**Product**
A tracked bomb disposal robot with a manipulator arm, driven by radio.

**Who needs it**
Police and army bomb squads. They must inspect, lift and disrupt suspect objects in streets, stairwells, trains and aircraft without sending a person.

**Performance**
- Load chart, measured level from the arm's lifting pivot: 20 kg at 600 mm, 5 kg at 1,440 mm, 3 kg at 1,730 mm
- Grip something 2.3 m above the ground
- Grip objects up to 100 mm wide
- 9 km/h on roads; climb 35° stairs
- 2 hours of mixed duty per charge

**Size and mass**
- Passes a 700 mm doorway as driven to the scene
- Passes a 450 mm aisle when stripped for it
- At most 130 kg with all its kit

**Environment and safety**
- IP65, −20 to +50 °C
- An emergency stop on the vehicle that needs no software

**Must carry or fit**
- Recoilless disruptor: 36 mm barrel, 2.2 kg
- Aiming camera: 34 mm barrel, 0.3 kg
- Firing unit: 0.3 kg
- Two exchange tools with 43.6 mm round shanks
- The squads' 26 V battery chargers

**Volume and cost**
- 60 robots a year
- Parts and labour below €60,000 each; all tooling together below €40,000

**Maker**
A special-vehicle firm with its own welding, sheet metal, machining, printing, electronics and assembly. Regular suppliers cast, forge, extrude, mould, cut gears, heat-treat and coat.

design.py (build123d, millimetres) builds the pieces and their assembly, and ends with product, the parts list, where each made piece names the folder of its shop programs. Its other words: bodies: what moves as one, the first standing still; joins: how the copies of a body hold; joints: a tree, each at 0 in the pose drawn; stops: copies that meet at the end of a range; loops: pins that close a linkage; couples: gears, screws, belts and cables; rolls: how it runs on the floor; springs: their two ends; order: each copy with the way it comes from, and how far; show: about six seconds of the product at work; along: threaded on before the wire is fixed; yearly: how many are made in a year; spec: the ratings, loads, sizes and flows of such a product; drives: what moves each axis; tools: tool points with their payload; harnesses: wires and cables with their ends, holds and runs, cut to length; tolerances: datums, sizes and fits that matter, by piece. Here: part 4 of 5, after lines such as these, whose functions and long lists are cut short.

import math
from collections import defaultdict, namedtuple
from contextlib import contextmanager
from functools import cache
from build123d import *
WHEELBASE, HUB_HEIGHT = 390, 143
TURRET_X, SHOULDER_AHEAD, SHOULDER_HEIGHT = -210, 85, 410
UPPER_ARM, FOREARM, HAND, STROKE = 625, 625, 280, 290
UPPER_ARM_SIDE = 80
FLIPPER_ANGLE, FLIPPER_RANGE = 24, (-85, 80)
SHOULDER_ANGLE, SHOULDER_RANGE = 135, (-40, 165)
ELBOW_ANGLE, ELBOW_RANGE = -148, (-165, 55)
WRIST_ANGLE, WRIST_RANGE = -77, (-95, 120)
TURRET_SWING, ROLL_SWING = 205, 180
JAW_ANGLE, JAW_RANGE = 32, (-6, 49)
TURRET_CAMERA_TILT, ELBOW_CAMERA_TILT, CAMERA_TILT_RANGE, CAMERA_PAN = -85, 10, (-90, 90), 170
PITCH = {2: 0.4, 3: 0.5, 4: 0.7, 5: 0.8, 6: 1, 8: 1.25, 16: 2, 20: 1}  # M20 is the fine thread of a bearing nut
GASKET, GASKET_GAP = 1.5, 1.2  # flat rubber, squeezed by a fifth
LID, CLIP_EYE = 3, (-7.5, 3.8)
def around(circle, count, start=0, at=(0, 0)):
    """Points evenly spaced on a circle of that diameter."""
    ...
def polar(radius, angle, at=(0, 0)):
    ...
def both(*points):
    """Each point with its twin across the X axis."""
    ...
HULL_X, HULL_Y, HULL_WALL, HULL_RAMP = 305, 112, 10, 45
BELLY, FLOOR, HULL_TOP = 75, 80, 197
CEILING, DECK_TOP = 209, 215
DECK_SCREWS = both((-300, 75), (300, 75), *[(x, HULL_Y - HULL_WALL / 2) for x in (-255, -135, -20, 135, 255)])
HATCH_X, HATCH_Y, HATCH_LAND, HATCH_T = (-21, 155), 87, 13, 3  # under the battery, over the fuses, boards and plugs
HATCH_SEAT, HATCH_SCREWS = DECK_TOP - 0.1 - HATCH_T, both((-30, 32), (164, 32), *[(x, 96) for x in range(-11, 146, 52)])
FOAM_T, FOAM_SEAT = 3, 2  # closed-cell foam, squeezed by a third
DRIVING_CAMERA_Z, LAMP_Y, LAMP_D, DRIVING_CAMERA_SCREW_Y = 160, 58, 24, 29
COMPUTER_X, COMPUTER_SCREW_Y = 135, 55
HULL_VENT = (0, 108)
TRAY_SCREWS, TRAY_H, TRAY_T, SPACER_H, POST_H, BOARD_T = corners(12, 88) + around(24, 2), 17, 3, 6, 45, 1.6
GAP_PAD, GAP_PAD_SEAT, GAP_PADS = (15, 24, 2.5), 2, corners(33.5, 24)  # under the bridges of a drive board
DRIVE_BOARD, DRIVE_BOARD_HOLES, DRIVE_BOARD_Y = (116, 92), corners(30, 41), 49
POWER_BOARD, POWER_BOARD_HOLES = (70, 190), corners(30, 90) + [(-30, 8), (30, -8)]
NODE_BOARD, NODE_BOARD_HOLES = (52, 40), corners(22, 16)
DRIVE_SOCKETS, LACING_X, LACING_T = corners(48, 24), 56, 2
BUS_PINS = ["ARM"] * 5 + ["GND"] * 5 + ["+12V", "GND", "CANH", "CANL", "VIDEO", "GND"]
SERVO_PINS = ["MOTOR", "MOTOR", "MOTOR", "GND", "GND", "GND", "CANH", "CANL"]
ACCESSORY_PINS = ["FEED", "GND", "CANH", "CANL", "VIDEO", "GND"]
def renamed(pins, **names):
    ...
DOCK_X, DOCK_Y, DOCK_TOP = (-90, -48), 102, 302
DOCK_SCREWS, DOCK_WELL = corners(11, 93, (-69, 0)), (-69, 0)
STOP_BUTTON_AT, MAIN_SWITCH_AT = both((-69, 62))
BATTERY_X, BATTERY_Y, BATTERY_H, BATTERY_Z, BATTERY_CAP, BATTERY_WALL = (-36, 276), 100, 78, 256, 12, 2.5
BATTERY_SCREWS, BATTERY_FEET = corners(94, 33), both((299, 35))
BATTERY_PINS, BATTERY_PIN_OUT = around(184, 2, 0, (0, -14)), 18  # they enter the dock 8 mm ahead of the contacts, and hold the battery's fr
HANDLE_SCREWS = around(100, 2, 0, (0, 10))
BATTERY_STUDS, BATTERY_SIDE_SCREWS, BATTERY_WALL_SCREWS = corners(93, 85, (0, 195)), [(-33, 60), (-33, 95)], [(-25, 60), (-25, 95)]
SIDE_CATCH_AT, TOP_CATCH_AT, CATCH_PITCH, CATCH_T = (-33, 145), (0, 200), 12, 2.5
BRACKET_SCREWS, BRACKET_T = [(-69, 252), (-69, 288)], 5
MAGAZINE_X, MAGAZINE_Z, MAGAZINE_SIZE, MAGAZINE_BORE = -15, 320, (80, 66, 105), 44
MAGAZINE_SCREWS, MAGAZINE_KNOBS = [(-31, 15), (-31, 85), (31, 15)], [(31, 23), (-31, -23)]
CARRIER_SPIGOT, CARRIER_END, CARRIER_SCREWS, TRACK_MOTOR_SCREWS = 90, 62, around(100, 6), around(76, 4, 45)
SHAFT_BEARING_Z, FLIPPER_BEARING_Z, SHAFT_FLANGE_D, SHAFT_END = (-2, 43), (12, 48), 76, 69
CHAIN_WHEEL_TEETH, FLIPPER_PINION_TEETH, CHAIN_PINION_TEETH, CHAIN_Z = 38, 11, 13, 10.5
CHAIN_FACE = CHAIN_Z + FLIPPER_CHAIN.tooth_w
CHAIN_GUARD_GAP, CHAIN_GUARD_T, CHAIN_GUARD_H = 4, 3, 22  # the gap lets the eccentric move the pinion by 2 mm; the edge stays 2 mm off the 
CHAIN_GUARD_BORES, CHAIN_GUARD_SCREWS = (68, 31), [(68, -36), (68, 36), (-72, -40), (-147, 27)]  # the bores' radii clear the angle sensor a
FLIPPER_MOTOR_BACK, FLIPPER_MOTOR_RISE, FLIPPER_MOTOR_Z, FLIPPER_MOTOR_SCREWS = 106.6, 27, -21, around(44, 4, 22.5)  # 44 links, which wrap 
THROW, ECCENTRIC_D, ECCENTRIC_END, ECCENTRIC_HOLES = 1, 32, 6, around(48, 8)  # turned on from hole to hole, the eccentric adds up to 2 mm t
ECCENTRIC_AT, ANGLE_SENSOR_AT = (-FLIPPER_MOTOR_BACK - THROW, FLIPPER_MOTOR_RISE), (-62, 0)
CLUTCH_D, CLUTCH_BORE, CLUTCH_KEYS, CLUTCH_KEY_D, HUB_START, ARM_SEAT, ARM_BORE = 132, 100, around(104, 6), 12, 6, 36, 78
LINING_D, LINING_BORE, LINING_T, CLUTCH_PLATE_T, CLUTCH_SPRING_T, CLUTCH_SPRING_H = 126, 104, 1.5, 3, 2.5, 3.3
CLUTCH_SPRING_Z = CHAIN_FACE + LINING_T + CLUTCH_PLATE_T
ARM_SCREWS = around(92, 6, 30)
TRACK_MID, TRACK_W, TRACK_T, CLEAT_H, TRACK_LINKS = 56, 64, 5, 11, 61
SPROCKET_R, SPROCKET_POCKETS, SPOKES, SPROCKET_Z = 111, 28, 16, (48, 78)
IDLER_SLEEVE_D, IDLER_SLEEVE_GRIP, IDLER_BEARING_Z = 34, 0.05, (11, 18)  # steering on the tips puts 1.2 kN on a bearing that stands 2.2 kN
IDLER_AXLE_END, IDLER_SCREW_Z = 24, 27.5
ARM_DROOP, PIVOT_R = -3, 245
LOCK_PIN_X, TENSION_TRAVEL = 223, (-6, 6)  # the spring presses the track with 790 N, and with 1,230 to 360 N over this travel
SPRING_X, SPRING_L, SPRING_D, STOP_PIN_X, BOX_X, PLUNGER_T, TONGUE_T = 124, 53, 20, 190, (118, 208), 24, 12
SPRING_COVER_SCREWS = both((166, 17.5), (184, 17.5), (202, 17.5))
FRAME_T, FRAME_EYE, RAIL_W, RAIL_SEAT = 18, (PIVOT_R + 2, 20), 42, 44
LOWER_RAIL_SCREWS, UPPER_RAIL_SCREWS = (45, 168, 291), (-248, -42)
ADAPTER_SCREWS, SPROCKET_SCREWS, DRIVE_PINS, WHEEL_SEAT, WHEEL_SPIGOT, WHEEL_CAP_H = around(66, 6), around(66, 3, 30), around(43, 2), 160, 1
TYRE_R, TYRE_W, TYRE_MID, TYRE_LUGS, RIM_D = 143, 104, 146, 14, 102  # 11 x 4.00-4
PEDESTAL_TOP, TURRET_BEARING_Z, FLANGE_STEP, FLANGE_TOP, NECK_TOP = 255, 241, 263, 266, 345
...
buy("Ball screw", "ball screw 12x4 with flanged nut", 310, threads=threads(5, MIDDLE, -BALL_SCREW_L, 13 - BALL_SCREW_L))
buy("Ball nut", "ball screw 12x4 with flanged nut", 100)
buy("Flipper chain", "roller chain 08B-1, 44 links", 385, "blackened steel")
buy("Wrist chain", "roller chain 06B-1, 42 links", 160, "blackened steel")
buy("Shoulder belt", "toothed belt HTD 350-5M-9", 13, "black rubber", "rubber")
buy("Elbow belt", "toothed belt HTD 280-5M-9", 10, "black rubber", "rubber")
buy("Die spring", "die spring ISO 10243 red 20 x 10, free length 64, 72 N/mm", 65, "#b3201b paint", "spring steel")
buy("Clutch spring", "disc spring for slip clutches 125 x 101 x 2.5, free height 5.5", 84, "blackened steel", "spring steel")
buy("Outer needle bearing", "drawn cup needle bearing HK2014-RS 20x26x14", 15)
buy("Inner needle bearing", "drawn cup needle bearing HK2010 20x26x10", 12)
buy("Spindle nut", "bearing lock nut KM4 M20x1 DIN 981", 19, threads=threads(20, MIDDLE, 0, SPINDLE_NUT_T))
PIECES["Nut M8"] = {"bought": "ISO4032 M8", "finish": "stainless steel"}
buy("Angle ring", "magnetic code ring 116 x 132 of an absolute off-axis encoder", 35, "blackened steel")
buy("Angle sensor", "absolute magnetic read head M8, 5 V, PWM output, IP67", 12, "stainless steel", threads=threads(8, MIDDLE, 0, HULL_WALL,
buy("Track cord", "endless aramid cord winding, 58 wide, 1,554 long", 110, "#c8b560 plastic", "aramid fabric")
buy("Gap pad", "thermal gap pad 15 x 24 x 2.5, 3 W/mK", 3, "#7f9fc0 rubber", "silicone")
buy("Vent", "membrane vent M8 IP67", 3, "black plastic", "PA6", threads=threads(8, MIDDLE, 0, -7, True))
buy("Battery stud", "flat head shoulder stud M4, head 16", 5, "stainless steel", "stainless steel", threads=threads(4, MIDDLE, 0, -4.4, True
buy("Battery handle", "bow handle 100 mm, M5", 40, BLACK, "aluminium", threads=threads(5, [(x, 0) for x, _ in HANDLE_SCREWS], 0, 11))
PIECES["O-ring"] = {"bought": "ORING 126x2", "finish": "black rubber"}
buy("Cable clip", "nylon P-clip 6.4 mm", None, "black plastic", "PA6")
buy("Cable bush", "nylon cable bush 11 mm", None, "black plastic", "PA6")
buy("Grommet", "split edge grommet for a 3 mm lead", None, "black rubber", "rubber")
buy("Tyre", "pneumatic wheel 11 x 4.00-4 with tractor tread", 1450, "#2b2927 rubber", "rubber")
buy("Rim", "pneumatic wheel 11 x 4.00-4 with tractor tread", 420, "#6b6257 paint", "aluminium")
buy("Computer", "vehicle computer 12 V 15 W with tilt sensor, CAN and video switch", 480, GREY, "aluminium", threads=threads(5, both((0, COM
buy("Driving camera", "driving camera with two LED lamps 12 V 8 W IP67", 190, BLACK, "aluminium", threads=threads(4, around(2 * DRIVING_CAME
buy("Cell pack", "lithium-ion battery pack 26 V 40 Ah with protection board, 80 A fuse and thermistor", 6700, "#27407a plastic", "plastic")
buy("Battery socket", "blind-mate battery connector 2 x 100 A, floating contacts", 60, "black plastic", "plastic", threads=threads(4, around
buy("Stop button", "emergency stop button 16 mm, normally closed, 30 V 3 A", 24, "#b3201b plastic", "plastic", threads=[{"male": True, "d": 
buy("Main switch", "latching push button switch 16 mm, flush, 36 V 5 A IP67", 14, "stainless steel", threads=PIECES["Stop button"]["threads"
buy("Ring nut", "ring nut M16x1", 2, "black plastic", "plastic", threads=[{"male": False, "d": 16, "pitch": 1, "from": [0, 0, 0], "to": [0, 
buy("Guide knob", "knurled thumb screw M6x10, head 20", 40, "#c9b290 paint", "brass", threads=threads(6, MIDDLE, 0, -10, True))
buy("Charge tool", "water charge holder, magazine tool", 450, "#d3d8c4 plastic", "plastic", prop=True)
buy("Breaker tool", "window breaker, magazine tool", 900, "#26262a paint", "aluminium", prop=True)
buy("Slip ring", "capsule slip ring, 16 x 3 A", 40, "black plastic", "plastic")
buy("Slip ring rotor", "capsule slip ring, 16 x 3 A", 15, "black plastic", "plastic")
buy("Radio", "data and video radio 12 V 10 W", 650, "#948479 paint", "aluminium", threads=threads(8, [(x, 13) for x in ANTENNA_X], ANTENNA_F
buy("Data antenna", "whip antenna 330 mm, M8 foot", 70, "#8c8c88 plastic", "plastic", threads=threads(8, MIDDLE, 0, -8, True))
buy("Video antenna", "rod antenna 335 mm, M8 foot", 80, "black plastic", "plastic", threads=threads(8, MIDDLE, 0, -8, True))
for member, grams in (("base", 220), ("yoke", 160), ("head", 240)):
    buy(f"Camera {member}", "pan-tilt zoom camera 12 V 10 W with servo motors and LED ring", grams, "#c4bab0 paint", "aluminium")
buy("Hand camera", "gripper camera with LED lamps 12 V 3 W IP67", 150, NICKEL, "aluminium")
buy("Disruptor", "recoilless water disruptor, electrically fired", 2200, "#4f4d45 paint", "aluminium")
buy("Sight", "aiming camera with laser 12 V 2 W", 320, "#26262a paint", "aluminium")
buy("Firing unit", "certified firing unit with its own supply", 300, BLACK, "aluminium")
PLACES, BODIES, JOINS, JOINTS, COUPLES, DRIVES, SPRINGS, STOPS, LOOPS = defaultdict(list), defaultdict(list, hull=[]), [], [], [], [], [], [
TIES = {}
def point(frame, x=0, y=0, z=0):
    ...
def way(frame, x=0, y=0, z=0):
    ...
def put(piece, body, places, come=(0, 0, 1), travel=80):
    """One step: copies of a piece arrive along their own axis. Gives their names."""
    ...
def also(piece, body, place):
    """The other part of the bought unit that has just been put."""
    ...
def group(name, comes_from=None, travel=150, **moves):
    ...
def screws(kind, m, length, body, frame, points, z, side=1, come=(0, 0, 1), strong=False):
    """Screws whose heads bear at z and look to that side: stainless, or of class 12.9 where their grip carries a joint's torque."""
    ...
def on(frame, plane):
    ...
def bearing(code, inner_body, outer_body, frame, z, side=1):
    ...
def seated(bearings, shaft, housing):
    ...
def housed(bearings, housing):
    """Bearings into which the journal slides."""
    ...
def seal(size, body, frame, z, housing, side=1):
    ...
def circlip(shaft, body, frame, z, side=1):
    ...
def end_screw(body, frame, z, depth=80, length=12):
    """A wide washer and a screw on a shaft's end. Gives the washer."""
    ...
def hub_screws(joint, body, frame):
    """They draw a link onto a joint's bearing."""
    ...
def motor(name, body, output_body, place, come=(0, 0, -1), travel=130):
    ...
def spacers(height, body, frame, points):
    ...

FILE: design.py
def tie_mount(name, body, copy, frame, at, up, along, come):
    """An adhesive mount on a face of that copy, and the hold that its cable tie gives."""
    place = frame * Plane(origin=at, x_dir=along, z_dir=up).location
    buy("Tie mount", "adhesive cable tie mount 12 x 10", None, "black plastic", "PA6")
    mount = put("Tie mount", body, place, come)
    JOINS.append([mount, copy, "glue"])
    TIES[name] = {"tie": mount, "at": point(place, z=6.6), "along": way(place, x=1)}


def nut_plates(body, tube, frame, flats, z, end, rows=(0,)):
    """Under the tube's upper wall and on its lower, put in from that end."""
    for side in (-1, 1):
        for row in rows:
            wall = Plane(origin=(row, side * (flats / 2 - TUBE_WALL), z), x_dir=(0, 0, 1), z_dir=(0, -side, 0))
            JOINS.append([put("Nut plate", body, on(frame, wall), (end, 0, 0)), tube, "glue"])


def cable_bush(body, place, housing):
    JOINS.append([put("Cable bush", body, place), housing, "press"])


def node_board(body, frame):
    spacers(SPACER_H, body, frame, NODE_BOARD_HOLES)
    put("Node board", body, frame * Pos(0, 0, SPACER_H))
    screws("Cap", 3, 6, body, frame, NODE_BOARD_HOLES, SPACER_H + BOARD_T)


def hinge(name, parent, frame, limits=None, drawn=0, moves=None):
    JOINTS.append({"name": name, "type": "hinge", "on": parent, "moves": moves or name, "at": point(frame), "axis": way(frame, z=1), **({"range": [v - drawn for v in limits]} if limits else {})})


def slide(name, parent, moves, frame, limits):
    JOINTS.append({"name": name, "type": "slide", "on": parent, "moves": moves, "at": point(frame), "axis": way(frame, x=1), "range": list(limits)})


def drive(name, by, rated, peak, speed, brake=True, **more):
    DRIVES.append({"joint": name, "by": by, "rated": rated, "peak": peak, "speed": speed, "brake": brake, **more})


GROUND = Location()
CORNERS = {"front left": (-1, -1), "front right": (-1, 1), "rear left": (1, -1), "rear right": (1, 1)}
TURRET = Pos(TURRET_X, 0, 0)
HEAD = Plane(origin=(TURRET_X - SHOULDER_AHEAD, 0, SHOULDER_HEIGHT), x_dir=(-1, 0, 0), z_dir=(0, 1, 0)).location
UPPER = HEAD * Rot(0, 0, SHOULDER_ANGLE)
FORE = UPPER * Pos(UPPER_ARM, 0) * Rot(0, 0, ELBOW_ANGLE)
WRIST = FORE * Pos(FOREARM, 0) * Rot(0, 0, WRIST_ANGLE)
TUBES, NOSE = on(UPPER, TUBE_AXIS), on(WRIST, ALONG_X)
HOLDER = FORE * Pos(HOLDER_X, 0) * Rot(0, -90, 0)
TRAY_TOP = FLOOR + TRAY_H
POWER_BOARD_Z = TRAY_TOP + BOARD_T + POST_H
LACING_TOP = POWER_BOARD_Z + BOARD_T + POST_H + LACING_T


def hub_frame(end, side):
    return Plane(origin=(end * WHEELBASE / 2, side * HULL_Y, HUB_HEIGHT), x_dir=(end, 0, 0), z_dir=(0, side, 0)).location


def fit_hull():
    put("Hull", "hull", GROUND)
    put("Vent", "hull", SIDE.location * Pos(*HULL_VENT, HULL_Y))
    for end, side in CORNERS.values():
        put("Angle sensor", "hull", hub_frame(end, side) * Pos(*ANGLE_SENSOR_AT, -HULL_WALL), (0, 0, -1))
    for corner in sorted(CORNERS, key=lambda c: on_side(*CORNERS[c], [ECCENTRIC_AT])[0][1]):
        end, side = CORNERS[corner]
        seat_axis = hub_frame(end, side) * Pos(ECCENTRIC_AT)
        axis = seat_axis * Pos(THROW, 0)
        with group(f"{corner} flipper drive", path=[way(axis, z=-20), [0, 0, 130]]):
            housing = put("Eccentric", "hull", seat_axis)
            for piece, z, come in (("Outer needle bearing", ECCENTRIC_END - 14.5, 1), ("Inner needle bearing", FLIPPER_MOTOR_Z + 2.4, -1)):
                JOINS.append([put(piece, "hull", axis * Pos(0, 0, z), (0, 0, come)), housing, "press"])
            case = put("Flipper motor", "hull", axis * Pos(0, 0, FLIPPER_MOTOR_Z), (0, 0, -1))
            output = also("Flipper motor output", f"{corner} pinion", axis * Pos(0, 0, FLIPPER_MOTOR_Z) * CHAIN_LINE)
            screws("Sunk", 4, 20, "hull", axis, FLIPPER_MOTOR_SCREWS, -HULL_WALL, strong=True)
        screws("Sunk", 5, 18, "hull", seat_axis, ECCENTRIC_HOLES[1::2], 0, strong=True)
        hinge(f"{corner} pinion", "hull", axis)
        drive(f"{corner} flipper", [case, output], 136, 201, 17)  # rising on the tips with 5 kg asks 128 Nm, and 185 Nm with the arm stretched out
    put("Board tray", "hull", Pos(0, 0, FLOOR), travel=140)
    screws("Button", 4, 8, "hull", GROUND, TRAY_SCREWS, FLOOR + TRAY_T)
    for side in (-1, 1):
        place = Pos(0, side * DRIVE_BOARD_Y, TRAY_TOP) * Rot(0, 0, 90 + 90 * side)
        JOINS.extend([pad, "Board tray-1", "glue"] for pad in put("Gap pad", "hull", [place * Pos(x, y, -GAP_PAD_SEAT) for x, y in GAP_PADS], travel=140))
        put("Drive board", "hull", place, travel=140)
    spacers(POST_H, "hull", Pos(0, 0, POWER_BOARD_Z - POST_H), POWER_BOARD_HOLES)
    screws("Cap", 3, 6, "hull", GROUND, [(x, -y) for x, y in POWER_BOARD_HOLES[4:]], POWER_BOARD_Z - POST_H)


def fit_controls():
    """The drive boards are plugged up first, while they lie open."""
    put("Power board", "hull", Pos(0, 0, POWER_BOARD_Z))
    screws("Cap", 3, 6, "hull", GROUND, POWER_BOARD_HOLES[4:], POWER_BOARD_Z + BOARD_T)
    spacers(POST_H, "hull", Pos(0, 0, POWER_BOARD_Z + BOARD_T), POWER_BOARD_HOLES[:4])
    put("Lacing bar", "hull", [Pos(0, 0, LACING_TOP - LACING_T) * Rot(0, 0, turn) for turn in (0, 180)])
    screws("Cap", 3, 6, "hull", GROUND, POWER_BOARD_HOLES[:4], LACING_TOP)
    put("Computer", "hull", Pos(COMPUTER_X, 0, FLOOR), travel=140)
    screws("Sunk", 5, 12, "hull", GROUND, both((COMPUTER_X, COMPUTER_SCREW_Y)), BELLY, -1)
    for end in (-1, 1):
        wall = Plane(origin=(end * (HULL_X - HULL_WALL), 0, DRIVING_CAMERA_Z), x_dir=(0, 1, 0), z_dir=(end, 0, 0)).location
        for piece in ("Camera gasket", "Driving camera"):
            put(piece, "hull", wall * Pos(0, 0, -GASKET_GAP), [(0, 0, -15), (0, end * 70, 0)])
        screws("Button", 4, 20, "hull", wall, around(2 * DRIVING_CAMERA_SCREW_Y, 2), HULL_WALL)


CHAIN_LINE = Rot(0, 0, math.degrees(math.atan2(FLIPPER_MOTOR_RISE, -FLIPPER_MOTOR_BACK)))

def fit_corner(corner, end, side):
    wheel, flipper, pinion, bogie = (f"{corner} {part}" for part in ("wheel", "flipper", "pinion", "bogie"))
    hub = hub_frame(end, side)
    raised = hub * Rot(0, 0, -end * side * FLIPPER_ANGLE)
    swung = hub * Rot(0, 0, -end * side * (FLIPPER_ANGLE + ARM_DROOP))
    arm = swung * Pos(0, 0, TRACK_MID)
    middle = Plane(origin=(hub * Pos(0, 0, TRACK_MID)).position, x_dir=(end, 0, 0), z_dir=(0, -end, 0)).location * Rot(0, 0, FLIPPER_ANGLE)
    hinge(wheel, "hull", Plane(origin=(hub * Pos(0, 0, 20)).position, z_dir=(0, -1, 0)).location)
    hinge(flipper, "hull", middle * Pos(0, 0, end * side * 25), FLIPPER_RANGE, FLIPPER_ANGLE)
    slide(f"{corner} tension", flipper, bogie, arm * Pos(STOP_PIN_X, 0), (TENSION_TRAVEL[0], 0))  # a new track stops it at 0; the rest of the slot takes up stretch

    with group(f"{corner} hub unit", way(hub, z=1)):
        carrier = put("Hub carrier", "hull", hub)
        near = bearing("6005", wheel, "hull", hub, SHAFT_BEARING_Z[0], -1)
        put("Distance tube", wheel, hub)
        far = bearing("6005", wheel, "hull", hub, SHAFT_BEARING_Z[1])  # pressed by both rings until it meets the tube, with both rings of the first on the anvil
        housed([near, far], carrier)
        seal((30, 47, 6), "hull", hub, CARRIER_END - 6.5, carrier)
        case = put("Track motor", "hull", hub * Pos(0, 0, -6), (0, 0, -1))
        # 14 A and 23 A, at 4 km/h on the tracks: 35 degree stairs ask 24 Nm, a 45 degree slope 28 Nm. The second winding gives 10 km/h on the wheels, with 13 Nm.
        drive(wheel, [case, also("Track motor output", wheel, raised * Pos(0, 0, -6))], 28, 45, 510)
        screws("Sunk", 5, 20, "hull", hub, TRACK_MOTOR_SCREWS, 5, strong=True)
    screws("Sunk", 5, 16, "hull", hub, CARRIER_SCREWS, 5)
    put("Chain guard", "hull", hub)
    screws("Sunk", 3, 8, "hull", hub, CHAIN_GUARD_SCREWS, CHAIN_GUARD_T)

    with group(f"{corner} flipper hub", way(hub, z=1)):
        sleeve = put("Flipper hub", flipper, swung)
        seated([bearing("6811", "hull", flipper, hub, z, come) for z, come in zip(FLIPPER_BEARING_Z, (-1, 1))], carrier, sleeve)
        seal((60, 72, 4), flipper, hub, HUB_START + 1, sleeve, -1)
        JOINS.append([put("Angle ring", flipper, hub * Pos(0, 0, HUB_START - 2), (0, 0, -1)), sleeve, "glue"])
        with group(f"{corner} chain wheel", way(hub, z=1), 60):  # it slips only under a blow, and counts as part of the flipper
            chain_wheel = put("Chain wheel", flipper, hub * Pos(0, 0, CHAIN_Z) * CHAIN_LINE)
            for face, z in ((1, CHAIN_FACE), (-1, CHAIN_Z - LINING_T)):
                JOINS.append([put("Clutch lining", flipper, hub * Pos(0, 0, z), (0, 0, face)), chain_wheel, "glue"])
                put("O-ring", flipper, hub * Pos(0, 0, z + LINING_T / 2), (0, 0, face))
        put("Clutch plate", flipper, swung * Pos(0, 0, CLUTCH_SPRING_Z - CLUTCH_PLATE_T))
        put("Clutch spring", flipper, swung * Pos(0, 0, CLUTCH_SPRING_Z))
        put("Clutch ring", flipper, swung)
        lever = put("Flipper arm", flipper, arm)
        screws("Sunk", 5, 20, flipper, swung, ARM_SCREWS, ARM_SEAT + 10, strong=True)
        with group(f"{corner} tensioner", way(hub, z=1), 50):
            plunger = put("Plunger", bogie, arm)
            stop = dowel(8, 30, bogie, arm * Pos(STOP_PIN_X, 0, -19), plunger)
            spring = put("Die spring", flipper, arm * Pos(SPRING_X, 0) * Rot(0, 90, 0), (0, 0, -1))
            SPRINGS.append({"copy": spring, "from": [flipper, point(arm, SPRING_X)], "to": [bogie, point(arm, SPRING_X + SPRING_L)]})
        screws("Set", 5, 20, flipper, on(arm, Plane.YZ), [(0, JACK_Z)], BOX_X[1] + 13)
        put("Spring cover", flipper, arm * Pos(0, 0, PLUNGER_T / 2))
        screws("Button", 4, 10, flipper, arm, SPRING_COVER_SCREWS, PLUNGER_T / 2 + LID)
    motor_axis = hub * Pos(-FLIPPER_MOTOR_BACK, FLIPPER_MOTOR_RISE) * CHAIN_LINE  # the chain is joined beforehand: it goes into its guard together with flipper hub and pinion
    small = put("Flipper pinion", pinion, motor_axis)
    end_screw(pinion, motor_axis, CHAIN_FACE, length=20)
    COUPLES.append({"follows": pinion, "drive": flipper, "between": [small, chain_wheel], "belt": put("Flipper chain", "hull", hub * Pos(0, 0, CHAIN_Z) * CHAIN_LINE, "wound")})

    circlip(55, "hull", hub, FLIPPER_BEARING_Z[1] + 9.05)
    put("Drive shaft", wheel, raised, travel=110)
    screws("Cap", 8, 90, wheel, raised, MIDDLE, SHAFT_END - 13)  # tightened to 18 Nm
    sprocket = put("Sprocket", wheel, raised)
    screws("Sunk", 6, 16, wheel, raised, SPROCKET_SCREWS, SPROCKET_Z[1])

    frame, rollers = middle * BOGIE, {}
    with group(bogie, way(arm, x=1), 60):
        truss = put("Flipper frame", bogie, frame)
        for idler, x in ((f"{corner} lower idler", 0), (f"{corner} tip idler", IDLER_SPAN)):
            faces = [frame * Pos(x, 0) * turn for turn in (Location(), FLIP)]
            bush = put("Idler sleeve", bogie, faces[0])
            JOINS.append([bush, truss, "press"])
            first, axle = bearing("6902", idler, bogie, faces[1], IDLER_BEARING_Z[0]), put("Idler axle", idler, faces[0])
            seated([first, bearing("6902", idler, bogie, faces[0], IDLER_BEARING_Z[0])], axle, bush)
            for face in faces:
                rollers[idler] = put("Idler disc", idler, face)
                screws("Button", 8, 16, idler, face, MIDDLE, IDLER_SCREW_Z)
            hinge(idler, bogie, faces[0])
        for rail, bed, points in (("Lower rail", on(frame, Plane.XZ), LOWER_RAIL_SCREWS), ("Upper rail", on(middle * TOP_RUN, TOP), UPPER_RAIL_SCREWS)):
            put(rail, bogie, bed * Pos(0, 0, RAIL_SEAT))
            screws("Cap", 5, 20, bogie, bed, [(x, 0) for x in points], RAIL_SEAT + 10)
    put("Pivot pin", bogie, arm * Pos(PIVOT_R, 0))
    circlip(10, bogie, arm * Pos(PIVOT_R, 0), -PLUNGER_T / 2 - 1, -1)
    dowel(6, PLUNGER_T, bogie, arm * Pos(LOCK_PIN_X, 0, -PLUNGER_T / 2), plunger)
    with group(f"{corner} track", in_place="wound"):  # endless: it is rolled on over the tip idler with the plunger jacked back
        cord, track = put("Track cord", flipper, middle), put("Track", flipper, middle, "poured")
        JOINS.append([track, cord, "overmould"])
    STOPS.extend({"joint": f"{corner} tension", "at": at, "between": pair} for at, pair in ((TENSION_TRAVEL[0], [stop, lever]), (0, [rollers[f"{corner} tip idler"], track])))
    COUPLES.extend({"follows": idler, "drive": wheel, "between": [disc, sprocket], "belt": track} for idler, disc in rollers.items())

    adapter = put("Wheel adapter", wheel, raised)
    screws("Cap", 6, 25, wheel, raised, ADAPTER_SCREWS, 86, strong=True)
    for x, y in DRIVE_PINS:
        dowel(6, 16, wheel, raised * Pos(x, y, WHEEL_SEAT - 12.2), adapter)
    put("Rim", wheel, raised)
    also("Tyre", wheel, hub * Pos(0, 0, TYRE_MID) * Rot(90 + 90 * side, 0, 0))
    put("Wheel cap", wheel, raised * Pos(0, 0, WHEEL_SEAT + 4))
    PIECES["Wheel bolt"] = {"bought": "ISO4017 M16x35", "finish": "blackened steel"}
    put("Wheel bolt", wheel, raised * Pos(0, 0, WHEEL_SEAT + 4 + WHEEL_CAP_H))


def dowel(d, length, body, place, tight_in, side=1):
    PIECES[f"Dowel {d}x{length}"] = {"bought": f"ISO2338 {d}x{length}", "finish": "stainless steel"}
    name = put(f"Dowel {d}x{length}", body, place, (0, 0, side))
    JOINS.append([name, tight_in, "press"])
    return name


def fit_deck():
    pinion_axis, flange = (TURRET * Pos(TURRET_MOTOR_X, 0, z) for z in (DECK_TOP, TURRET_MOTOR_Z))
    meshed = Rot(0, 0, 180 / TURRET_PINION_TEETH)
    put("Deck gasket", "hull", Pos(0, 0, HULL_TOP))
    with group("deck", [0, 0, 1], 200):
        deck = put("Deck", "hull", GROUND)
        case = put("Turret motor", "hull", flange, (0, 0, -1))
        drive("turret", [case, also("Turret motor output", "turret pinion", flange * meshed)], 58, 85, 25)
        screws("Sunk", 4, 18, "hull", pinion_axis, TURRET_MOTOR_SCREWS, 0, strong=True)
        with group("turret pinion", [0, 0, 1], 80):  # a sleeve over the teeth presses it into the deck by the bearing's outer ring
            pinion = put("Turret pinion", "turret pinion", pinion_axis * meshed)
            seated([bearing("6804", "turret pinion", "hull", pinion_axis, -7, -1)], pinion, deck)
        with group("pedestal", [0, 0, 1], 80):
            pedestal = put("Pedestal", "hull", TURRET)
            housed([bearing("6804", "turret pinion", "hull", pinion_axis, TURRET_PINION_SPAN, -1)], pedestal)  # it slides over the pinion's greased upper journal
            with group("neck", [0, 0, 1], 80):
                neck = put("Turret neck", "turret", TURRET)
                seal((90, 110, 8), "hull", TURRET, TURRET_BEARING_Z + 16.5, put("Turret flange", "hull", TURRET, (0, 0, -1)), -1)
                seated([bearing("RB8016", "turret", "hull", TURRET, TURRET_BEARING_Z, -1)], neck, pedestal)
            screws("Sunk", 6, 20, "hull", TURRET, FLANGE_SCREWS, FLANGE_STEP)
            gear = put("Turret gear", "turret", TURRET, (0, 0, -1))
            screws("Cap", 5, 30, "turret", TURRET, TURRET_GEAR_SCREWS, DECK_TOP + 8, -1, strong=True)
            for x, y in PEDESTAL_PINS:
                dowel(6, 16, "hull", TURRET * Pos(x, y, CEILING), pedestal, -1)
        screws("Cap", 6, 16, "hull", TURRET, PEDESTAL_SCREWS, CEILING, -1)
        put("Slip ring", "hull", TURRET * Pos(0, 0, CEILING), (0, 0, -1))
        JOINS.append([also("Slip ring rotor", "turret", TURRET * Pos(0, 0, CEILING)), gear, "press"])
        screws("Cap", 3, 8, "hull", TURRET, SLIP_RING_SCREWS, CEILING - 3, -1)
        with group("dock", [0, 0, 1], 60):
            put("Battery dock", "hull", GROUND)
            for button, at in (("Stop button", STOP_BUTTON_AT), ("Main switch", MAIN_SWITCH_AT)):
                put(button, "hull", Pos(*at, DOCK_TOP))
                put("Ring nut", "hull", Pos(*at, DOCK_TOP - 8), (0, 0, -1), 100)
            put("Battery socket", "hull", END.location * Pos(0, BATTERY_Z, DOCK_X[1] - 5), [(0, 0, -16), (0, -80, 0)])
            screws("Sunk", 4, 12, "hull", END.location, [(y, BATTERY_Z) for y in (-28, 28)], DOCK_X[1])
        screws("Cap", 5, 16, "hull", GROUND, DOCK_SCREWS, CEILING, -1)
    screws("Cap", 5, 20, "hull", GROUND, DECK_SCREWS, DECK_TOP - 7)
    put("Hatch gasket", "hull", Pos(0, 0, HATCH_SEAT - FOAM_SEAT))
    put("Hatch", "hull", Pos(0, 0, HATCH_SEAT), travel=100)
    screws("Sunk", 3, 8, "hull", GROUND, HATCH_SCREWS, HATCH_SEAT + HATCH_T)
    hinge("turret", "hull", TURRET * Pos(0, 0, TURRET_BEARING_Z), (-TURRET_SWING, TURRET_SWING))
    hinge("turret pinion", "hull", pinion_axis)
    COUPLES.append({"follows": "turret pinion", "drive": "turret", "ratio": -TURRET_GEAR_TEETH / TURRET_PINION_TEETH, "between": [pinion, gear]})


def fit_strain_wave(side, joint, frame, output_frame, body, output_body, housing, code):
    """Output hub and bearing from the right, the gear set from the left."""
    outer = joint.left - PLATE_T
    with group(f"{side.lower()} output", way(frame, z=1), 60):
        hub = put(f"{side} hub", output_body, output_frame)
        for x, y in joint.pins:
            dowel(joint.pin_d, HUB_PIN_L, output_body, output_frame * Pos(x, y, ARM_FLOOR - HUB_PIN_L), hub)
        seated([bearing(code, output_body, body, frame, z) for z in range(joint.right - joint.race_w, joint.right, BEARINGS[code][2])], hub, housing)
    seal((joint.seal, joint.seal + 8, 4), body, frame, joint.right + 0.5, put(f"{side} ring", body, frame * Pos(0, 0, joint.right)))
    screws("Sunk", 4, 12, body, frame, joint.ring_screws, joint.right + RING_T)
    put(f"{side} spline", body, frame * Pos(0, 0, spline_seat(joint)), (0, 0, -1))
    screws("Cap", joint.spline_m, joint.spline_w + 2 * joint.spline_m, body, frame, joint.spline_screws, spline_seat(joint) - joint.spline_w, -1, strong=True)
    put(f"{side} flexspline", output_body, output_frame * Pos(0, 0, hub_face(joint)), (0, 0, -1))
    screws("Cap", joint.cup_m, joint.cup_screw_l, output_body, output_frame, joint.cup_screws, hub_face(joint) - CUP_FLOOR, -1, strong=True)
    JOINS.append([put("Wire tube", output_body, frame * Pos(0, 0, outer + WIRE_TUBE_L - 17) * FLIP, travel=110), hub, "glue"])


def fit_drive_plate(side, joint, frame, body, rating):
    """The plate with wave generator, motor and belt shuts the housing. The leads inside are tied first, and their plugs are passed through its slot."""
    name = side.lower()
    fast, motor_body, outer = f"{name} input", f"{name} motor", joint.left - PLATE_T
    to_motor = Rot(0, 0, math.degrees(math.atan2(joint.motor_at[1], joint.motor_at[0])))
    shaft, motor_axis = frame * Pos(0, 0, outer) * to_motor, frame * Pos(*joint.motor_at, outer)
    with group(f"{name} drive", way(frame, z=-1), 110):
        plate = put(f"{side} plate", body, frame)
        first, input_shaft = bearing("6804", fast, body, shaft, 9), put("Input shaft", fast, shaft)
        seated([first, bearing("6804", fast, body, shaft, 0, -1)], input_shaft, plate)
        cam = put(f"{side} wave generator", fast, shaft * Pos(0, 0, WAVE_GENERATOR_Z))
        JOINS.append([cam, input_shaft, "glue"])
        large = put("Large pulley", fast, shaft, (0, 0, -1))
        screws("Set", 4, 8, fast, on(shaft, Plane.YZ), [(0, -8)], 17)
        case = put(f"{side} motor", body, motor_axis * Pos(0, 0, PLATE_T) * FLIP, (0, 0, -1))
        drive(name, [case, also(f"{side} motor output", motor_body, motor_axis * Pos(0, 0, PLATE_T) * to_motor * FLIP)], *rating)
        screws("Button", 4, 10, body, motor_axis, joint.motor_screws, MOTOR_SCREW_WELL, -1)
        small = put("Small pulley", motor_body, motor_axis * to_motor, (0, 0, -1))
        screws("Set", 4, 8, motor_body, on(motor_axis * to_motor, Plane.YZ), [(0, -8)], 11.5)
        belt = put(f"{side} belt", body, shaft * Pos(0, 0, -12.75), "wound")  # endless: it goes on together with the small pulley
        post = frame * Pos(*joint.post_at, outer) * FLIP
        spacers(25, body, post, MIDDLE)
        TIES[f"{name} post"] = {"by": put("Cable clip", body, post * Pos(0, 0, 25)), "at": point(post, 0, CLIP_EYE[0], 25 + CLIP_EYE[1]), "along": way(post, x=1)}
        screws("Cap", 3, 6, body, post, MIDDLE, 27)
    hinge(fast, body, shaft)
    hinge(motor_body, body, motor_axis)
    COUPLES.append({"follows": fast, "drive": name, "ratio": -160 if name == "shoulder" else 160, "between": [cam, f"{side} flexspline-1"], "unit": True})
    COUPLES.append({"follows": motor_body, "drive": fast, "between": [small, large], "belt": belt})


def fit_camera(name, body, foot, tilt):
    base = put("Camera base", body, foot)
    yoke = also("Camera yoke", f"{name} pan", foot)
    head = also("Camera head", f"{name} tilt", foot * Pos(0, 0, CAMERA_AXIS_H) * Rot(0, -tilt, 0))
    for side in (-1, 1):
        screws("Cap", 4, 16, body, foot, [p for p in CAMERA_SCREWS if side * p[0] > 0], 9, come=[(0, 0, 40), (side * 60, 0, 0)])
    hinge(f"{name} pan", body, foot * Pos(0, 0, 20), (-CAMERA_PAN, CAMERA_PAN))
    hinge(f"{name} tilt", f"{name} pan", on(foot * Pos(0, 0, CAMERA_AXIS_H), Plane.XZ), CAMERA_TILT_RANGE, tilt)
    drive(f"{name} pan", [base, yoke], 0.8, 1.5, 60, False)
    drive(f"{name} tilt", [yoke, head], 0.8, 1.5, 60, False)


def fit_shoulder():
    roof = on(HEAD, TOP) * Pos(-SHOULDER_AHEAD, 0)
    housing = put("Shoulder housing", "turret", HEAD, (0, 1, 0))
    screws("Cap", 6, 20, "turret", roof, NECK_SCREWS, HEAD_BOTTOM + HEAD_FLOOR, come=[(0, 0, 24), (0, 90, 0)])
    tie_mount("neck", "turret", housing, HEAD, (-135, -6, -34), (1, 0, 0), (0, 0, 1), (-1, 0, 0))
    tie_mount("roof", "turret", housing, HEAD, (-59.5, 2, -14), (-1, 0, 0), (0, 0, 1), (-1, 0, 0))
    hinge("shoulder", "turret", HEAD * Pos(0, 0, SHOULDER.right), SHOULDER_RANGE, SHOULDER_ANGLE, "upper arm")
    fit_strain_wave("Shoulder", SHOULDER, HEAD, UPPER, "turret", "upper arm", housing, "71814")
    fit_camera("turret camera", "turret", roof * Pos(0, 0, HEAD_TOP), TURRET_CAMERA_TILT)
    fit_drive_plate("Shoulder", SHOULDER, HEAD, "turret", (280, 480, 15))  # the gear set's limits for mean and peak torque
    screws("Sunk", 4, 12, "turret", HEAD, SHOULDER_PLATE_SCREWS, SHOULDER.left - PLATE_T, -1)
    node_board("turret", HEAD * Pos(*HEAD_NODE_AT, SHOULDER.left - PLATE_T) * Rot(0, 180, 0))
    put("Accessory rail", "turret", HEAD * PORT_SEAT)
    screws("Button", 4, 10, "turret", HEAD * PORT_SEAT, [(-z, 0) for z in PORT_SCREW_Z], 67)
    put("Port cover", "turret", HEAD * PORT_COVER_SEAT)
    screws("Button", 3, 8, "turret", HEAD * PORT_COVER_SEAT, PORT_COVER_SCREWS, LID)
    put("Arm root", "upper arm", UPPER)
    hub_screws(SHOULDER, "upper arm", UPPER)

def fit_telescope():
    """Built on the bench. Its trunk is tied at the inner tube's open mouth, and threaded through the trunk tube, before the slider goes in; the screw's stop goes in from the root end."""
    thrust, top = TUBES * Pos(0, BALL_SCREW_Y, OUTER_TUBE_X[1] + 4), INNER_TUBE_X[1]
    with group("telescope", way(UPPER, x=1), 80):
        tube, wall = put("Inner tube", "upper arm", TUBES), INNER_TUBE / 2 - TUBE_WALL
        nut_plates("upper arm", tube, TUBES, INNER_TUBE, ROOT_TUBE_X, -1, ROOT_ROWS)
        for name, at, up, end in (("mouth", (-wall, -4, 80), (1, 0, 0), -1), ("riser", (-wall, -6, 415), (1, 0, 0), 1), ("loop", (-4, wall, 415), (0, -1, 0), 1)):
            tie_mount(name, "upper arm", tube, TUBES, at, up, (0, 0, 1), (end, 0, 0))
        with group("slider", way(UPPER, x=1), 60):
            put("Slider", "upper arm", TUBES)
            nut = put("Ball nut", "upper arm", TUBES * Pos(0, BALL_SCREW_Y, top - 25), (0, 0, -1))
            screws("Cap", 4, 20, "upper arm", TUBES * Pos(0, BALL_SCREW_Y), NUT_SCREWS, top - 33, -1)
        for side in (-1, 1):
            screws("Sunk", 3, 12, "upper arm", on(TUBES, Plane.YZ), SLIDER_SCREWS, side * INNER_TUBE / 2, side)
        with group("outer tube", way(UPPER, x=1), 440):
            nut_plates("sleeve", put("Outer tube", "sleeve", TUBES), TUBES, OUTER_TUBE, ELBOW_TUBE_X, 1)
            strip = on(UPPER * Pos(0, -OUTER_TUBE / 2, UPPER_ARM_SIDE), Plane.XZ)
            put("Guard strip", "sleeve", strip)
            screws("Sunk", 3, 10, "sleeve", strip, [(x, 0) for x in STRIP_SCREWS], STRIP_T)
        for piece, z in (("Guide bush", OUTER_TUBE_X[0]), ("Wiper lip", OUTER_TUBE_X[0] - BUSH_FLANGE - GASKET), ("Wiper", 0)):
            put(piece, "sleeve", TUBES * Pos(0, 0, z), (0, 0, -1), 100)
        for side in (-1, 1):
            screws("Button", 3, 6, "sleeve", on(TUBES, Plane.XZ), [(0, WIPER_SCREW_X)], side * WIPER_FLATS / 2, side)
        with group("telescope drive", way(UPPER, x=1), 380):
            casing = put("Thrust housing", "sleeve", thrust)
            races = [bearing("308", "ball screw", "sleeve", thrust, 0, -1)]
            screw = put("Ball screw", "ball screw", thrust, (0, 0, -1))
            seated(races, screw, casing)
            coupling = put("Coupling", "ball screw", thrust)
            dowel(3, 16, "ball screw", on(thrust, Plane.YZ) * Pos(0, 16, -8), coupling)
            drive("telescope", motor("Telescope motor", "sleeve", "ball screw", thrust * Pos(0, 0, 34) * FLIP), 1200, 1500, 40)  # the guides rub with up to 830 N when the arm is level
            screws("Set", 4, 5, "ball screw", on(thrust, Plane.YZ), [(0, 25)], 8.5)
            with group("thrust plate", way(UPPER, x=-1), 380):
                JOINS.append([put("Trunk tube", "sleeve", TUBES * Pos(0, TRUNK_Y)), put("Thrust plate", "sleeve", TUBES * Pos(0, 0, OUTER_TUBE_X[1])), "glue"])
            screws("Sunk", 3, 45, "sleeve", thrust, THRUST_SCREWS, -4, -1)
        STOPS.append({"joint": "telescope", "at": STROKE, "between": [end_screw("ball screw", thrust * FLIP, BALL_SCREW_L, 150), nut]})
    for side in (-1, 1):
        screws("Sunk", 5, 18, "upper arm", on(UPPER, TOP), tube_screws(ROOT_TUBE_X, rows=ROOT_ROWS), side * ROOT_HALF, side, strong=True)
    tie_mount("housing", "sleeve", put("Elbow housing", "sleeve", UPPER, (1, 0, 0), 160), UPPER, (598, 6 - ELBOW_R, 88), (0, 1, 0), (1, 0, 0), (0, -1, 0))
    put("Vent", "sleeve", UPPER * Pos(*ELBOW_VENT, ARM_INSIDE) * FLIP)
    for side in (-1, 1):
        screws("Sunk", 5, 22, "sleeve", on(UPPER, TOP), tube_screws(ELBOW_TUBE_X), side * ELBOW_R, side, strong=True)
    slide("telescope", "upper arm", "sleeve", UPPER * Pos(top, 0, UPPER_ARM_SIDE), (0, STROKE))  # folded as drawn, the controller opens the elbow before the last 70 mm
    hinge("ball screw", "sleeve", thrust)
    COUPLES.append({"follows": "ball screw", "drive": "telescope", "ratio": 360 / 4, "between": [screw, nut], "unit": True})


def fit_forearm():
    axis, elbow = on(FORE, ALONG_X), UPPER * Pos(UPPER_ARM, 0)
    hinge("elbow", "sleeve", FORE * Pos(0, 0, ELBOW.right), ELBOW_RANGE, ELBOW_ANGLE)
    with group("elbow", way(FORE, z=-1), 100):
        block = put("Elbow block", "elbow", FORE)
        tie_mount("block", "elbow", block, FORE, (109, BLOCK_R - 8, -26), (0, -1, 0), (0, 0, 1), (-1, 0, 0))
        fit_strain_wave("Elbow", ELBOW, FORE, elbow, "elbow", "sleeve", block, "RB4510")
        with group("roll unit", way(FORE, x=1), 60):
            collar = put("Roll collar", "elbow", axis)
            drive("forearm roll", motor("Roll actuator", "elbow", "forearm", axis * Pos(0, 0, ROLL_CASE_X)), 30, 54, 30)
            screws("Sunk", 3, 12, "elbow", axis, ROLL_CASE_SCREWS, ROLL_BEARING_X - 1, strong=True)
            housed([bearing("RB3010", "forearm", "elbow", axis, ROLL_BEARING_X)], collar)
            put("Roll ring", "elbow", axis * Pos(0, 0, COLLAR_END))
            screws("Button", 3, 12, "elbow", axis, ROLL_RING_SCREWS, COLLAR_END + ROLL_RING_T, strong=True)
        screws("Button", 4, 16, "elbow", axis, COLLAR_SCREWS, COLLAR_FLANGE)
    hub_screws(ELBOW, "sleeve", elbow)
    JOINS.append([put("Tool holder", "elbow", HOLDER, (0, 0, -1)), collar, "clamp"])
    fit_camera("elbow camera", "elbow", on(FORE, TOP) * Pos(ELBOW_CAMERA_X, 0, BLOCK_R), ELBOW_CAMERA_TILT)

    hinge("forearm roll", "elbow", axis * Pos(0, 0, COLLAR_END), (-ROLL_SWING, ROLL_SWING), moves="forearm")
    put("Forearm root", "forearm", axis)  # its screws clamp the bearing's inner ring against the actuator's output
    screws("Cap", 4, 25, "forearm", axis, ROLL_OUTPUT_SCREWS, ROOT_FLOOR_X, strong=True)
    tie_mount("forearm", "forearm", put("Forearm tube", "forearm", axis), FORE, (410, 0, FOREARM_TUBE / 2 - TUBE_WALL), (0, 0, -1), (1, 0, 0), (1, 0, 0))
    nut_plates("forearm", "Forearm tube-1", axis, FOREARM_TUBE, FOREARM_SCREW_X[1], 1)
    for side in (-1, 1):
        screws("Button", 4, 10, "forearm", on(FORE, TOP), both((FOREARM_SCREW_X[0], TUBE_SCREW_SPREAD)), side * FOREARM_TUBE / 2, side)
    screws("Button", 3, 4, "forearm", on(FORE, TOP), [(x, 0) for x in FOREARM_THREADS], FOREARM_TUBE / 2)
    # The forearm's trunk is threaded and tied now, while the elbow block and the tube's mouth are open.
    fit_drive_plate("Elbow", ELBOW, FORE, "elbow", (140, 200, 20))
    screws("Sunk", 4, 12, "elbow", FORE, ELBOW_PLATE_SCREWS, ELBOW.left - PLATE_T, -1)
    node_board("elbow", FORE * Pos(*ELBOW_NODE_AT, ELBOW.left - PLATE_T) * Rot(0, 0, 90) * FLIP)
    wrist_axis, motor_axis = FORE * Pos(FOREARM, 0, WRIST_CHAIN_Z) * Rot(0, 0, 180), FORE * Pos(WRIST_MOTOR_X, 0, WRIST_MOTOR_Z) * Rot(0, 180, 0)
    with group("wrist", way(FORE, x=1), 60):
        link = put("Wrist link", "forearm", FORE)
        cable_bush("forearm", FORE * Pos(LINK_WIRE_X, 0, LINK_FLOOR) * FLIP, link)
        seat_axis = motor_axis * Pos(THROW, 0)
        with group("wrist drive", way(FORE, z=1), 120):
            carrier = put("Wrist eccentric", "forearm", seat_axis)
            for z, come in ((WRIST_ECCENTRIC_L - 10.5, 1), (2.4, -1)):
                JOINS.append([put("Inner needle bearing", "forearm", motor_axis * Pos(0, 0, z), (0, 0, come)), carrier, "press"])
            drive("wrist", motor("Wrist motor", "forearm", "wrist pinion", motor_axis), 30, 50, 30)
            screws("Sunk", 4, 18, "forearm", motor_axis, WRIST_MOTOR_SCREWS, WRIST_FLANGE_T, strong=True)
        screws("Button", 6, 12, "forearm", seat_axis, WRIST_CLAMP_HOLES[::2], WRIST_MOTOR_Z - LINK_FLOOR, strong=True)
        small = put("Chain pinion", "wrist pinion", motor_axis)
        end_screw("wrist pinion", motor_axis, WRIST_PINION_END)
        first = bearing("71806", "hand", "forearm", wrist_axis, 10, -1)
        shaft = put("Wrist shaft", "hand", WRIST * Pos(0, 0, WRIST_CHAIN_Z), (0, 0, -1))
        seated([first, bearing("71806", "hand", "forearm", wrist_axis, 19)], shaft, link)
        COUPLES.append({"follows": "wrist pinion", "drive": "wrist", "between": [small, shaft], "belt": put("Wrist chain", "forearm", wrist_axis, "wound")})
        for name, x in (("barrel", 505), ("link", 550)):
            tie_mount(name, "forearm", link, FORE, (x, LINK_R - 6, LINK_Z[0] + 5.2), (0, -1, 0), (1, 0, 0), (0, -1, 0))
    for side in (-1, 1):
        screws("Sunk", 5, 12, "forearm", on(FORE, TOP), tube_screws(FOREARM_SCREW_X[1], 0), side * (LINK_R - 1), side)
    hinge("wrist", "forearm", FORE * Pos(FOREARM, 0, LINK_Z[1]), WRIST_RANGE, WRIST_ANGLE, "hand")
    hinge("wrist pinion", "forearm", motor_axis * FLIP)


def fit_hand():
    pinion_axis = NOSE * Pos(-ROLL_MOTOR_Z, 0)
    meshed = Rot(0, 0, 360 * 5 / ROLL_PINION_TEETH)
    housing = put("Hand housing", "hand", WRIST, travel=100)
    screws("Cap", 4, 12, "hand", WRIST, WRIST_SCREWS, HAND_FLOOR, strong=True)
    screws("Button", 3, 6, "hand", WRIST, HAND_THREADS, HAND_Z[0], -1)
    cable_bush("hand", WRIST * Pos(0, 0, HAND_FLOOR), housing)
    node_board("hand", WRIST * Pos(*HAND_NODE_AT, HAND_FLOOR) * Rot(0, 0, 90))
    tie_mount("palm side", "hand", housing, WRIST, (-10, 6 - HAND_Y, 14), (0, 1, 0), (1, 0, 0), (0, -1, 0))
    with group("gripper", way(WRIST, x=1), 100):
        nose = put("Hand nose", "hand", NOSE)
        with group("spindle", way(WRIST, x=1), 60):
            spindle = put("Gripper spindle", "gripper", NOSE)
            with group("jaw screw", way(WRIST, x=1), 60):
                screw = put("Jaw screw", "jaw screw", NOSE)
                seated([bearing("308", "jaw screw", "gripper", NOSE, 95)], screw, spindle)
                put("Nut M8", "jaw screw", NOSE * Pos(0, 0, PALM_X))
            put("Nose ring", "hand", NOSE * Pos(0, 0, 95), (0, 0, -1))
            seated([bearing("71806", "gripper", "hand", NOSE, z, -1) for z in SPINDLE_BEARING_Z], spindle, nose)
        screws("Sunk", 3, 10, "hand", NOSE, RETAINER_SCREWS, 99)
        housed([bearing("688", "roll pinion", "hand", pinion_axis, ROLL_PINION_Z[1] - 5, -1)], nose)  # the pinion's greased front journal slides into it
        gear = put("Roll gear", "gripper", NOSE, (0, 0, -1))
        put("Spindle nut", "gripper", NOSE * Pos(0, 0, ROLL_GEAR_Z - SPINDLE_NUT_T), (0, 0, -1))
        with group("hand motors", way(WRIST, x=-1), 60):
            plate = put("Hand motor plate", "hand", NOSE * Pos(0, 0, MOTOR_PLATE_X))
            inner_race, pinion = bearing("688", "roll pinion", "hand", pinion_axis, ROLL_PINION_Z[0]), put("Roll pinion", "roll pinion", pinion_axis * meshed)
            seated([inner_race], pinion, plate)
            case = put("Roll motor", "hand", pinion_axis * Pos(0, 0, MOTOR_PLATE_X), (0, 0, -1))
            drive("gripper roll", [case, also("Roll motor output", "roll pinion", pinion_axis * Pos(0, 0, MOTOR_PLATE_X) * meshed)], 11, 16, 60)
            drive("jaws", motor("Jaw motor", "hand", "jaw screw", NOSE * Pos(0, 0, MOTOR_PLATE_X)), 1300, 1900, 3, False, **{"with": "gripper roll"})
            screws("Sunk", 3, 10, "hand", NOSE, JAW_MOTOR_SCREWS, MOTOR_PLATE_X + 3)
            screws("Sunk", 3, 16, "hand", pinion_axis, ROLL_MOTOR_SCREWS, MOTOR_PLATE_X + MOTOR_BOSS_T, strong=True)
        screws("Cap", 3, 10, "hand", NOSE, NOSE_POSTS, MOTOR_PLATE_X, -1, strong=True)
        palm = put("Palm", "gripper", WRIST, (1, 0, 0))
        screws("Cap", 5, 12, "gripper", NOSE, PALM_SCREWS, PALM_X + 6.5)
        nose_x = crank_nose(JAW_ANGLE)[0]
        yoke = put("Jaw yoke", "jaws", WRIST * Pos(nose_x, 0), (1, 0, 0))
        for side, half in (("front", WRIST), ("rear", WRIST * FLIP)):
            crank, link, finger = f"{side} crank", f"{side} link", f"{side} finger"
            knuckle, tip_pin = polar(LINK_L, JAW_ANGLE, CRANK_PIVOT), polar(LINK_L, JAW_ANGLE, LINK_PIVOT)
            opened = half * Pos(knuckle[0] - SHUT_CRANK[0], knuckle[1] - SHUT_CRANK[1])
            for body, piece, pivot in ((crank, "Finger crank", CRANK_PIVOT), (link, "Finger link", LINK_PIVOT)):
                put(piece, body, half * Pos(pivot) * Rot(0, 0, JAW_ANGLE), (*polar(1, (90 if body == crank else JAW_ANGLE) - JAW_ANGLE), 0))
                dowel(PIN_D, 32, "gripper", half * Pos(*pivot, -16), palm)
                hinge(body, "gripper", half * Pos(pivot))
            bone = put("Finger", finger, opened, (*polar(1, JAW_ANGLE), 0))
            for pin in (knuckle, tip_pin):
                dowel(PIN_D, FINGER_T, finger, half * Pos(*pin, -FINGER_T / 2), bone)
            for flank in (-1, 1):
                bed = opened * Pos(V_APEX) * Rot(0, 0, -flank * GRIP_V) * Pos(flank * (PAD_L / 2 + 0.9), -PAD_T)
                JOINS.append([put("Finger pad", finger, on(bed, TOP), (0, 0, -1), 30), bone, "glue"])
            put("Finger plate", finger, on(opened, FINGER_PLATE_SEAT))
            screws("Cap", 2, 5, finger, on(opened, FINGER_PLATE_SEAT), FINGER_PLATE_SCREWS, 1)
            hinge(finger, crank, half * Pos(knuckle))
            LOOPS.append({"between": [link, finger], "at": point(half, *tip_pin), "axis": way(half, z=1)})
            LOOPS.append({"between": ["jaws", crank], "type": "slot", "at": point(half, *crank_nose(JAW_ANGLE)), "axis": way(half, z=1), "along": way(half, y=1)})
    screws("Cap", 3, 16, "hand", NOSE, NOSE_SCREWS, HAND_X[1] + NOSE_T)
    put("Hand camera", "hand", on(WRIST, TOP) * Pos(0, 0, HAND_Y))
    screws("Button", 4, 10, "hand", on(WRIST, TOP), HAND_CAMERA_SCREWS, HAND_Y + 4)
    hinge("gripper roll", "hand", NOSE * Pos(0, 0, 88), moves="gripper")
    hinge("roll pinion", "hand", pinion_axis * Pos(0, 0, MOTOR_PLATE_X))
    hinge("jaw screw", "gripper", NOSE * Pos(0, 0, 100))
    slide("jaws", "gripper", "jaws", WRIST * Pos(nose_x, 0), [round(crank_nose(angle)[0] - nose_x, 2) for angle in JAW_RANGE])
    COUPLES.append({"follows": "roll pinion", "drive": "gripper roll", "ratio": -ROLL_GEAR_TEETH / ROLL_PINION_TEETH, "between": [pinion, gear]})
    COUPLES.append({"follows": "jaw screw", "drive": "jaws", "ratio": -360 / PITCH[8], "between": [screw, yoke]})


def fit_covers():
    for piece, body, frame, points, z, side in (("Root lid", "upper arm", UPPER, ROOT_LID_SCREWS, ARM_OUTSIDE, 1), ("Elbow lid", "sleeve", UPPER, ELBOW_LID_SCREWS, ARM_OUTSIDE, 1),
                                                ("Barrel lid", "forearm", FORE, BARREL_LID_SCREWS, BARREL_END, 1), ("Link lid", "forearm", FORE, LINK_LID_SCREWS, LINK_Z[0], -1),
                                                ("Hand lid", "hand", WRIST, HAND_LID_SCREWS, HAND_Z[1], 1)):
        put(piece, body, frame, (0, 0, side))
        screws("Button", 3, 8, body, frame, points, z + side * LID, side)
    with group("elbow cover", way(FORE, z=-1), 80):
        cover = put("Elbow cover", "elbow", FORE)
        notch = Plane(origin=ELBOW_NOTCH, x_dir=(0, 0, -1), z_dir=(0, -1, 0))
        JOINS.append([put("Grommet", "elbow", on(FORE, notch), (-1, 0, 0), 20), cover, "press"])
    screws("Cap", 4, 10, "elbow", FORE, ELBOW_COVER_SCREWS, ELBOW.left - PLATE_T - WELL_FLOOR, -1)
    put("Shoulder cover", "turret", HEAD, (0, 0, -1))
    PIECES["Grille screw"] = {"bought": "TAPPING 2.9x6.5", "finish": "stainless steel"}
    screws("Cap", 4, 10, "turret", HEAD, SHOULDER_COVER_SCREWS, SHOULDER.left - PLATE_T - WELL_FLOOR, -1)
    radio = HEAD * Pos(0, 0, SHOULDER.left - PLATE_T - SHOULDER_COVER_H)
    put("Grille screw", "turret", [radio * Pos(at) * FLIP for at in GRILLE_SCREWS])
    put("Radio", "turret", radio, (0, 0, -1))
    screws("Cap", 4, 60, "turret", radio, RADIO_SCREWS, 12.5 - RADIO_T, -1)
    for piece, x in zip(("Data antenna", "Video antenna"), ANTENNA_X):
        put(piece, "turret", on(radio, TOP) * Pos(x, 13, ANTENNA_FOOT), travel=20)


def fit_kit():
    for piece, at, come in (("Disruptor", (*DISRUPTOR_AT, DISRUPTOR_BACK), 220), ("Sight", SIGHT_AT, 150)):
        JOINS.append([put(piece, "elbow", HOLDER * Pos(at), travel=come), "Tool holder-1", "clamp"])
    for centre, bore, ears, head in HOLDER_CLAMPS:
        screws("Cap", 5, 25, "elbow", on(HOLDER, Plane.YZ), [(clamp_screw_y(centre, bore, ears), HOLDER_T / 2)], centre[0] + head * CLAMP_EAR, head)
    put("Firing unit", "elbow", HOLDER, (0, -1, 0), 50)
    screws("Cap", 5, 20, "elbow", on(HOLDER, Plane.XZ), [(x, HOLDER_T / 2) for x in FIRING_SCREWS], 10 - FIRING_Y)

def fit_battery_and_magazines():
    front, rear = (END.location * Pos(0, BATTERY_Z, x) for x in BATTERY_X)
    with group("battery", way(GROUND, x=1), 400):
        put("Battery sleeve", "hull", front)
        cap = put("Battery front", "hull", front, (0, 0, -1))
        for x, y in BATTERY_PINS:
            dowel(6, 28, "hull", front * Pos(x, y, -BATTERY_CAP - BATTERY_PIN_OUT), cap, -1)
        JOINS.append([put("Battery seal", "hull", front * Pos(0, 0, FOAM_SEAT - BATTERY_CAP - FOAM_T), (0, 0, -1)), cap, "glue"])
        screws("Sunk", 4, 20, "hull", front, BATTERY_SCREWS, -BATTERY_CAP, -1)
        put("Cell pack", "hull", front, travel=350)
        with group("battery rear", way(GROUND, x=1), 60):
            put("Battery rear", "hull", rear)
            put("Battery handle", "hull", rear * Pos(0, HANDLE_SCREWS[0][1], BATTERY_CAP))
            screws("Button", 5, 12, "hull", rear, HANDLE_SCREWS, 8, -1)
        screws("Sunk", 4, 20, "hull", rear, BATTERY_SCREWS, BATTERY_CAP)
        put("Battery stud", "hull", [on(front, Plane.XZ) * Pos(x, z, -BATTERY_H / 2) * FLIP for x, z in BATTERY_STUDS])
        for side in (-1, 1):  # they blank the threads for a second battery's latch
            screws("Button", 3, 6, "hull", on(front, Plane.YZ), BATTERY_SIDE_SCREWS, side * BATTERY_Y, side)
            screws("Button", 3, 4, "hull", on(front, Plane.YZ), BATTERY_WALL_SCREWS, side * BATTERY_Y, side)
        for bed, length in ((on(front, Plane.YZ) * Pos(*SIDE_CATCH_AT, BATTERY_Y), 8), (on(front, Plane.YZ) * Pos(*SIDE_CATCH_AT, -BATTERY_Y) * FLIP, 8), (on(front, Plane.XZ) * Pos(*TOP_CATCH_AT, -BATTERY_H / 2) * FLIP, 5)):
            put("Battery catch", "hull", bed)
            screws("Button", 3, length, "hull", bed, around(CATCH_PITCH, 2, 90), CATCH_T)
    screws("Sunk", 5, 16, "hull", GROUND, BATTERY_FEET, DECK_TOP + 8)
    for side, tool in ((-1, "Charge tool"), (1, "Breaker tool")):
        cradle = Pos(MAGAZINE_X, side * (DOCK_Y + BRACKET_T + MAGAZINE_SIZE[1] / 2), MAGAZINE_Z)
        with group(f"{tool.lower()} magazine", way(GROUND, y=side)):
            put("Magazine bracket", "hull", SIDE.location * Pos(0, 0, -side * (DOCK_Y + BRACKET_T / 2) - BRACKET_T / 2))
            magazine = put("Magazine", "hull", cradle, (0, side, 0))
            screws("Button", 5, 16, "hull", on(cradle, SIDE), MAGAZINE_SCREWS, side * (MAGAZINE_SIZE[1] / 2 + BRACKET_T), side)
            put("Guide knob", "hull", [cradle * Pos(x, y, MAGAZINE_SIZE[2]) for x, y in MAGAZINE_KNOBS])
        screws("Button", 6, 16, "hull", SIDE.location, BRACKET_SCREWS, -side * (DOCK_Y + BRACKET_T), -side)
        JOINS.append([put(tool, "hull", cradle * Pos(0, 0, MAGAZINE_SIZE[2] - 75), travel=80), magazine, "rests"])


fit_hull()
for corner_name, (corner_end, corner_side) in CORNERS.items():
    fit_corner(corner_name, corner_end, corner_side)
fit_controls()
fit_deck()
fit_battery_and_magazines()
fit_shoulder()
fit_telescope()
fit_forearm()
fit_hand()
fit_covers()
fit_kit()


# ================================================================ Wiring
# BAT     26 V, 62 A without end (four track motors at their rating, the brakes and the logic): cell pack with its 80 A fuse, battery socket, two M5 terminals on the power board.
# MID     26 V behind the first 80 A relay. It precharges LIVE through a resistor, and only then does the second relay close.
#   BRAKES       2 A a side, to the spring brakes of the track and flipper motors. No turning motor can feed this rail.
# LIVE    26 V behind both relays.
#   LEFT, RIGHT  40 A fuses, to the drive boards by six pairs of 9 A contacts each. Each track and flipper motor has its H-bridge, brake switch and encoder input there,
#                and each flipper its angle sensor. A track motor takes 14 A, and 23 A for seconds, through an XT30 plug; a flipper takes 6 A while it swings.
#   TURRET       5 A, to the turret's servo motor (3.75 A).
#   ARM          15 A, on five pairs of 3 A contacts from the slip ring to the hand. The node boards feed shoulder (6.3 A), elbow and gripper roll by 8 A fuses and three pairs of contacts,
#                and telescope, forearm roll, wrist and jaws by 5 A fuses and two pairs. These servo motors carry their own drivers and encoders, and all but the jaws', whose screw
#                locks itself, their own brakes. The computer commands them over CAN and holds their sum to 12 A.
# LOGIC   26 V, 5 A, through the main switch. With the switch off, nothing draws current.
#   RUN          1 A, through the stop button: both relay coils, and the enable of every H-bridge. A stop opens both relays, shuts the bridges off and closes the brakes,
#                with no software. The drive boards read RUN, BRAKES and DRIVE, and so find a welded contact at each stop.
#   +12V         4 A, from its own converter: computer, driving cameras and the drive boards' logic, 2.9 A in all.
#   ARM12        3 A, from a second converter, through the slip ring: radio, arm cameras, firing unit and sight, 2.4 A. Only the camera in use has its lamps on.
# +5V and +3V3 are made on the boards that use them. One video line runs to the radio; the node boards and the computer switch a camera onto it.
# The CAN bus ends in 120 ohms on the power board, and on the hand's node board, where the end switch is closed.
HARNESSES = []
COLOURS = {"GND": "black", "+12V": "orange", "ARM12": "orange", "+5V": "pink", "CANH": "yellow", "CANL": "green", "RETURN": "blue"}
CAN_PAIR, FIRING_PAIR, COAX = {"kind": "2x0.08 screened twisted pair robot cable", "d": 1.9}, {"kind": "2x0.14 screened twisted pair", "d": 2.4}, {"kind": "coax 75 ohm", "d": 1.2}
SCREENED = {"CANH": CAN_PAIR, "FIRE": FIRING_PAIR, **dict.fromkeys(("VIDEO", "VIDEO1", "VIDEO2", "FRONT", "REAR"), COAX)}  # each takes the next core as its mate


def cores(pins, *sizes):
    """(pin, net, wire, amps) from (pins, AWG, amps)."""
    return [(pin, pins[pin - 1], f"AWG{awg} {'PTFE' if awg > 12 else 'silicone'} {COLOURS.get(pins[pin - 1], 'red' if amps > 0.2 else 'white')}", amps) for used, awg, amps in sizes for pin in used]


def bus_cores(amps, logic_amps, pins=BUS_PINS):
    return cores(pins, (range(1, 11), 24, amps / 5), ((11, 12), 24, logic_amps), (range(13, 17), 26, 0.05))


def servo_cores(net, amps):
    """As many pairs of contacts as the port's fuse needs."""
    pairs = 3 if net == "MOTOR2" else 2
    return cores(renamed(SERVO_PINS, MOTOR=net), ((*range(1, pairs + 1), *range(4, pairs + 4)), 22 if amps > 3 else 24, amps / pairs), ((7, 8), 26, 0.05))


def accessory_cores(port, amps):
    return cores(renamed(ACCESSORY_PINS, FEED=f"FEED{port}", VIDEO=f"VIDEO{port}"), ((1, 2), 26, amps), ((3, 4, 5, 6), 26, 0.05))


def wires(first, second, bundle, same_pins=True, start=1):
    return [[net, f"{first}.{pin}", f"{second}.{pin if same_pins else k}", wire, round(amps, 2)] for k, (pin, net, wire, amps) in enumerate(bundle, start)]


def harness(name, after, ends, holds, runs, conductors):
    """Bus, video and firing line go into screened cables; the rest are single wires."""
    singles, cables, rest = [], [], iter(conductors)
    for wire in rest:
        if wire[0] in SCREENED:
            pair = [[net, a.split(".")[1], b.split(".")[1], size.split()[-1], amps] for net, a, b, size, amps in (wire, next(rest))]
            cables.append(SCREENED[wire[0]] | {"from": wire[1].split(".")[0], "to": wire[2].split(".")[0], "cores": pair})
        else:
            singles.append(wire)
    HARNESSES.append({"name": name, "after": after, "ends": ends, "holds": holds, "runs": runs, "wires": singles, "cables": cables})


def socket(board, ref, **more):
    return {"board": board, "ref": ref, "keyed": "numbered sleeve", **more}
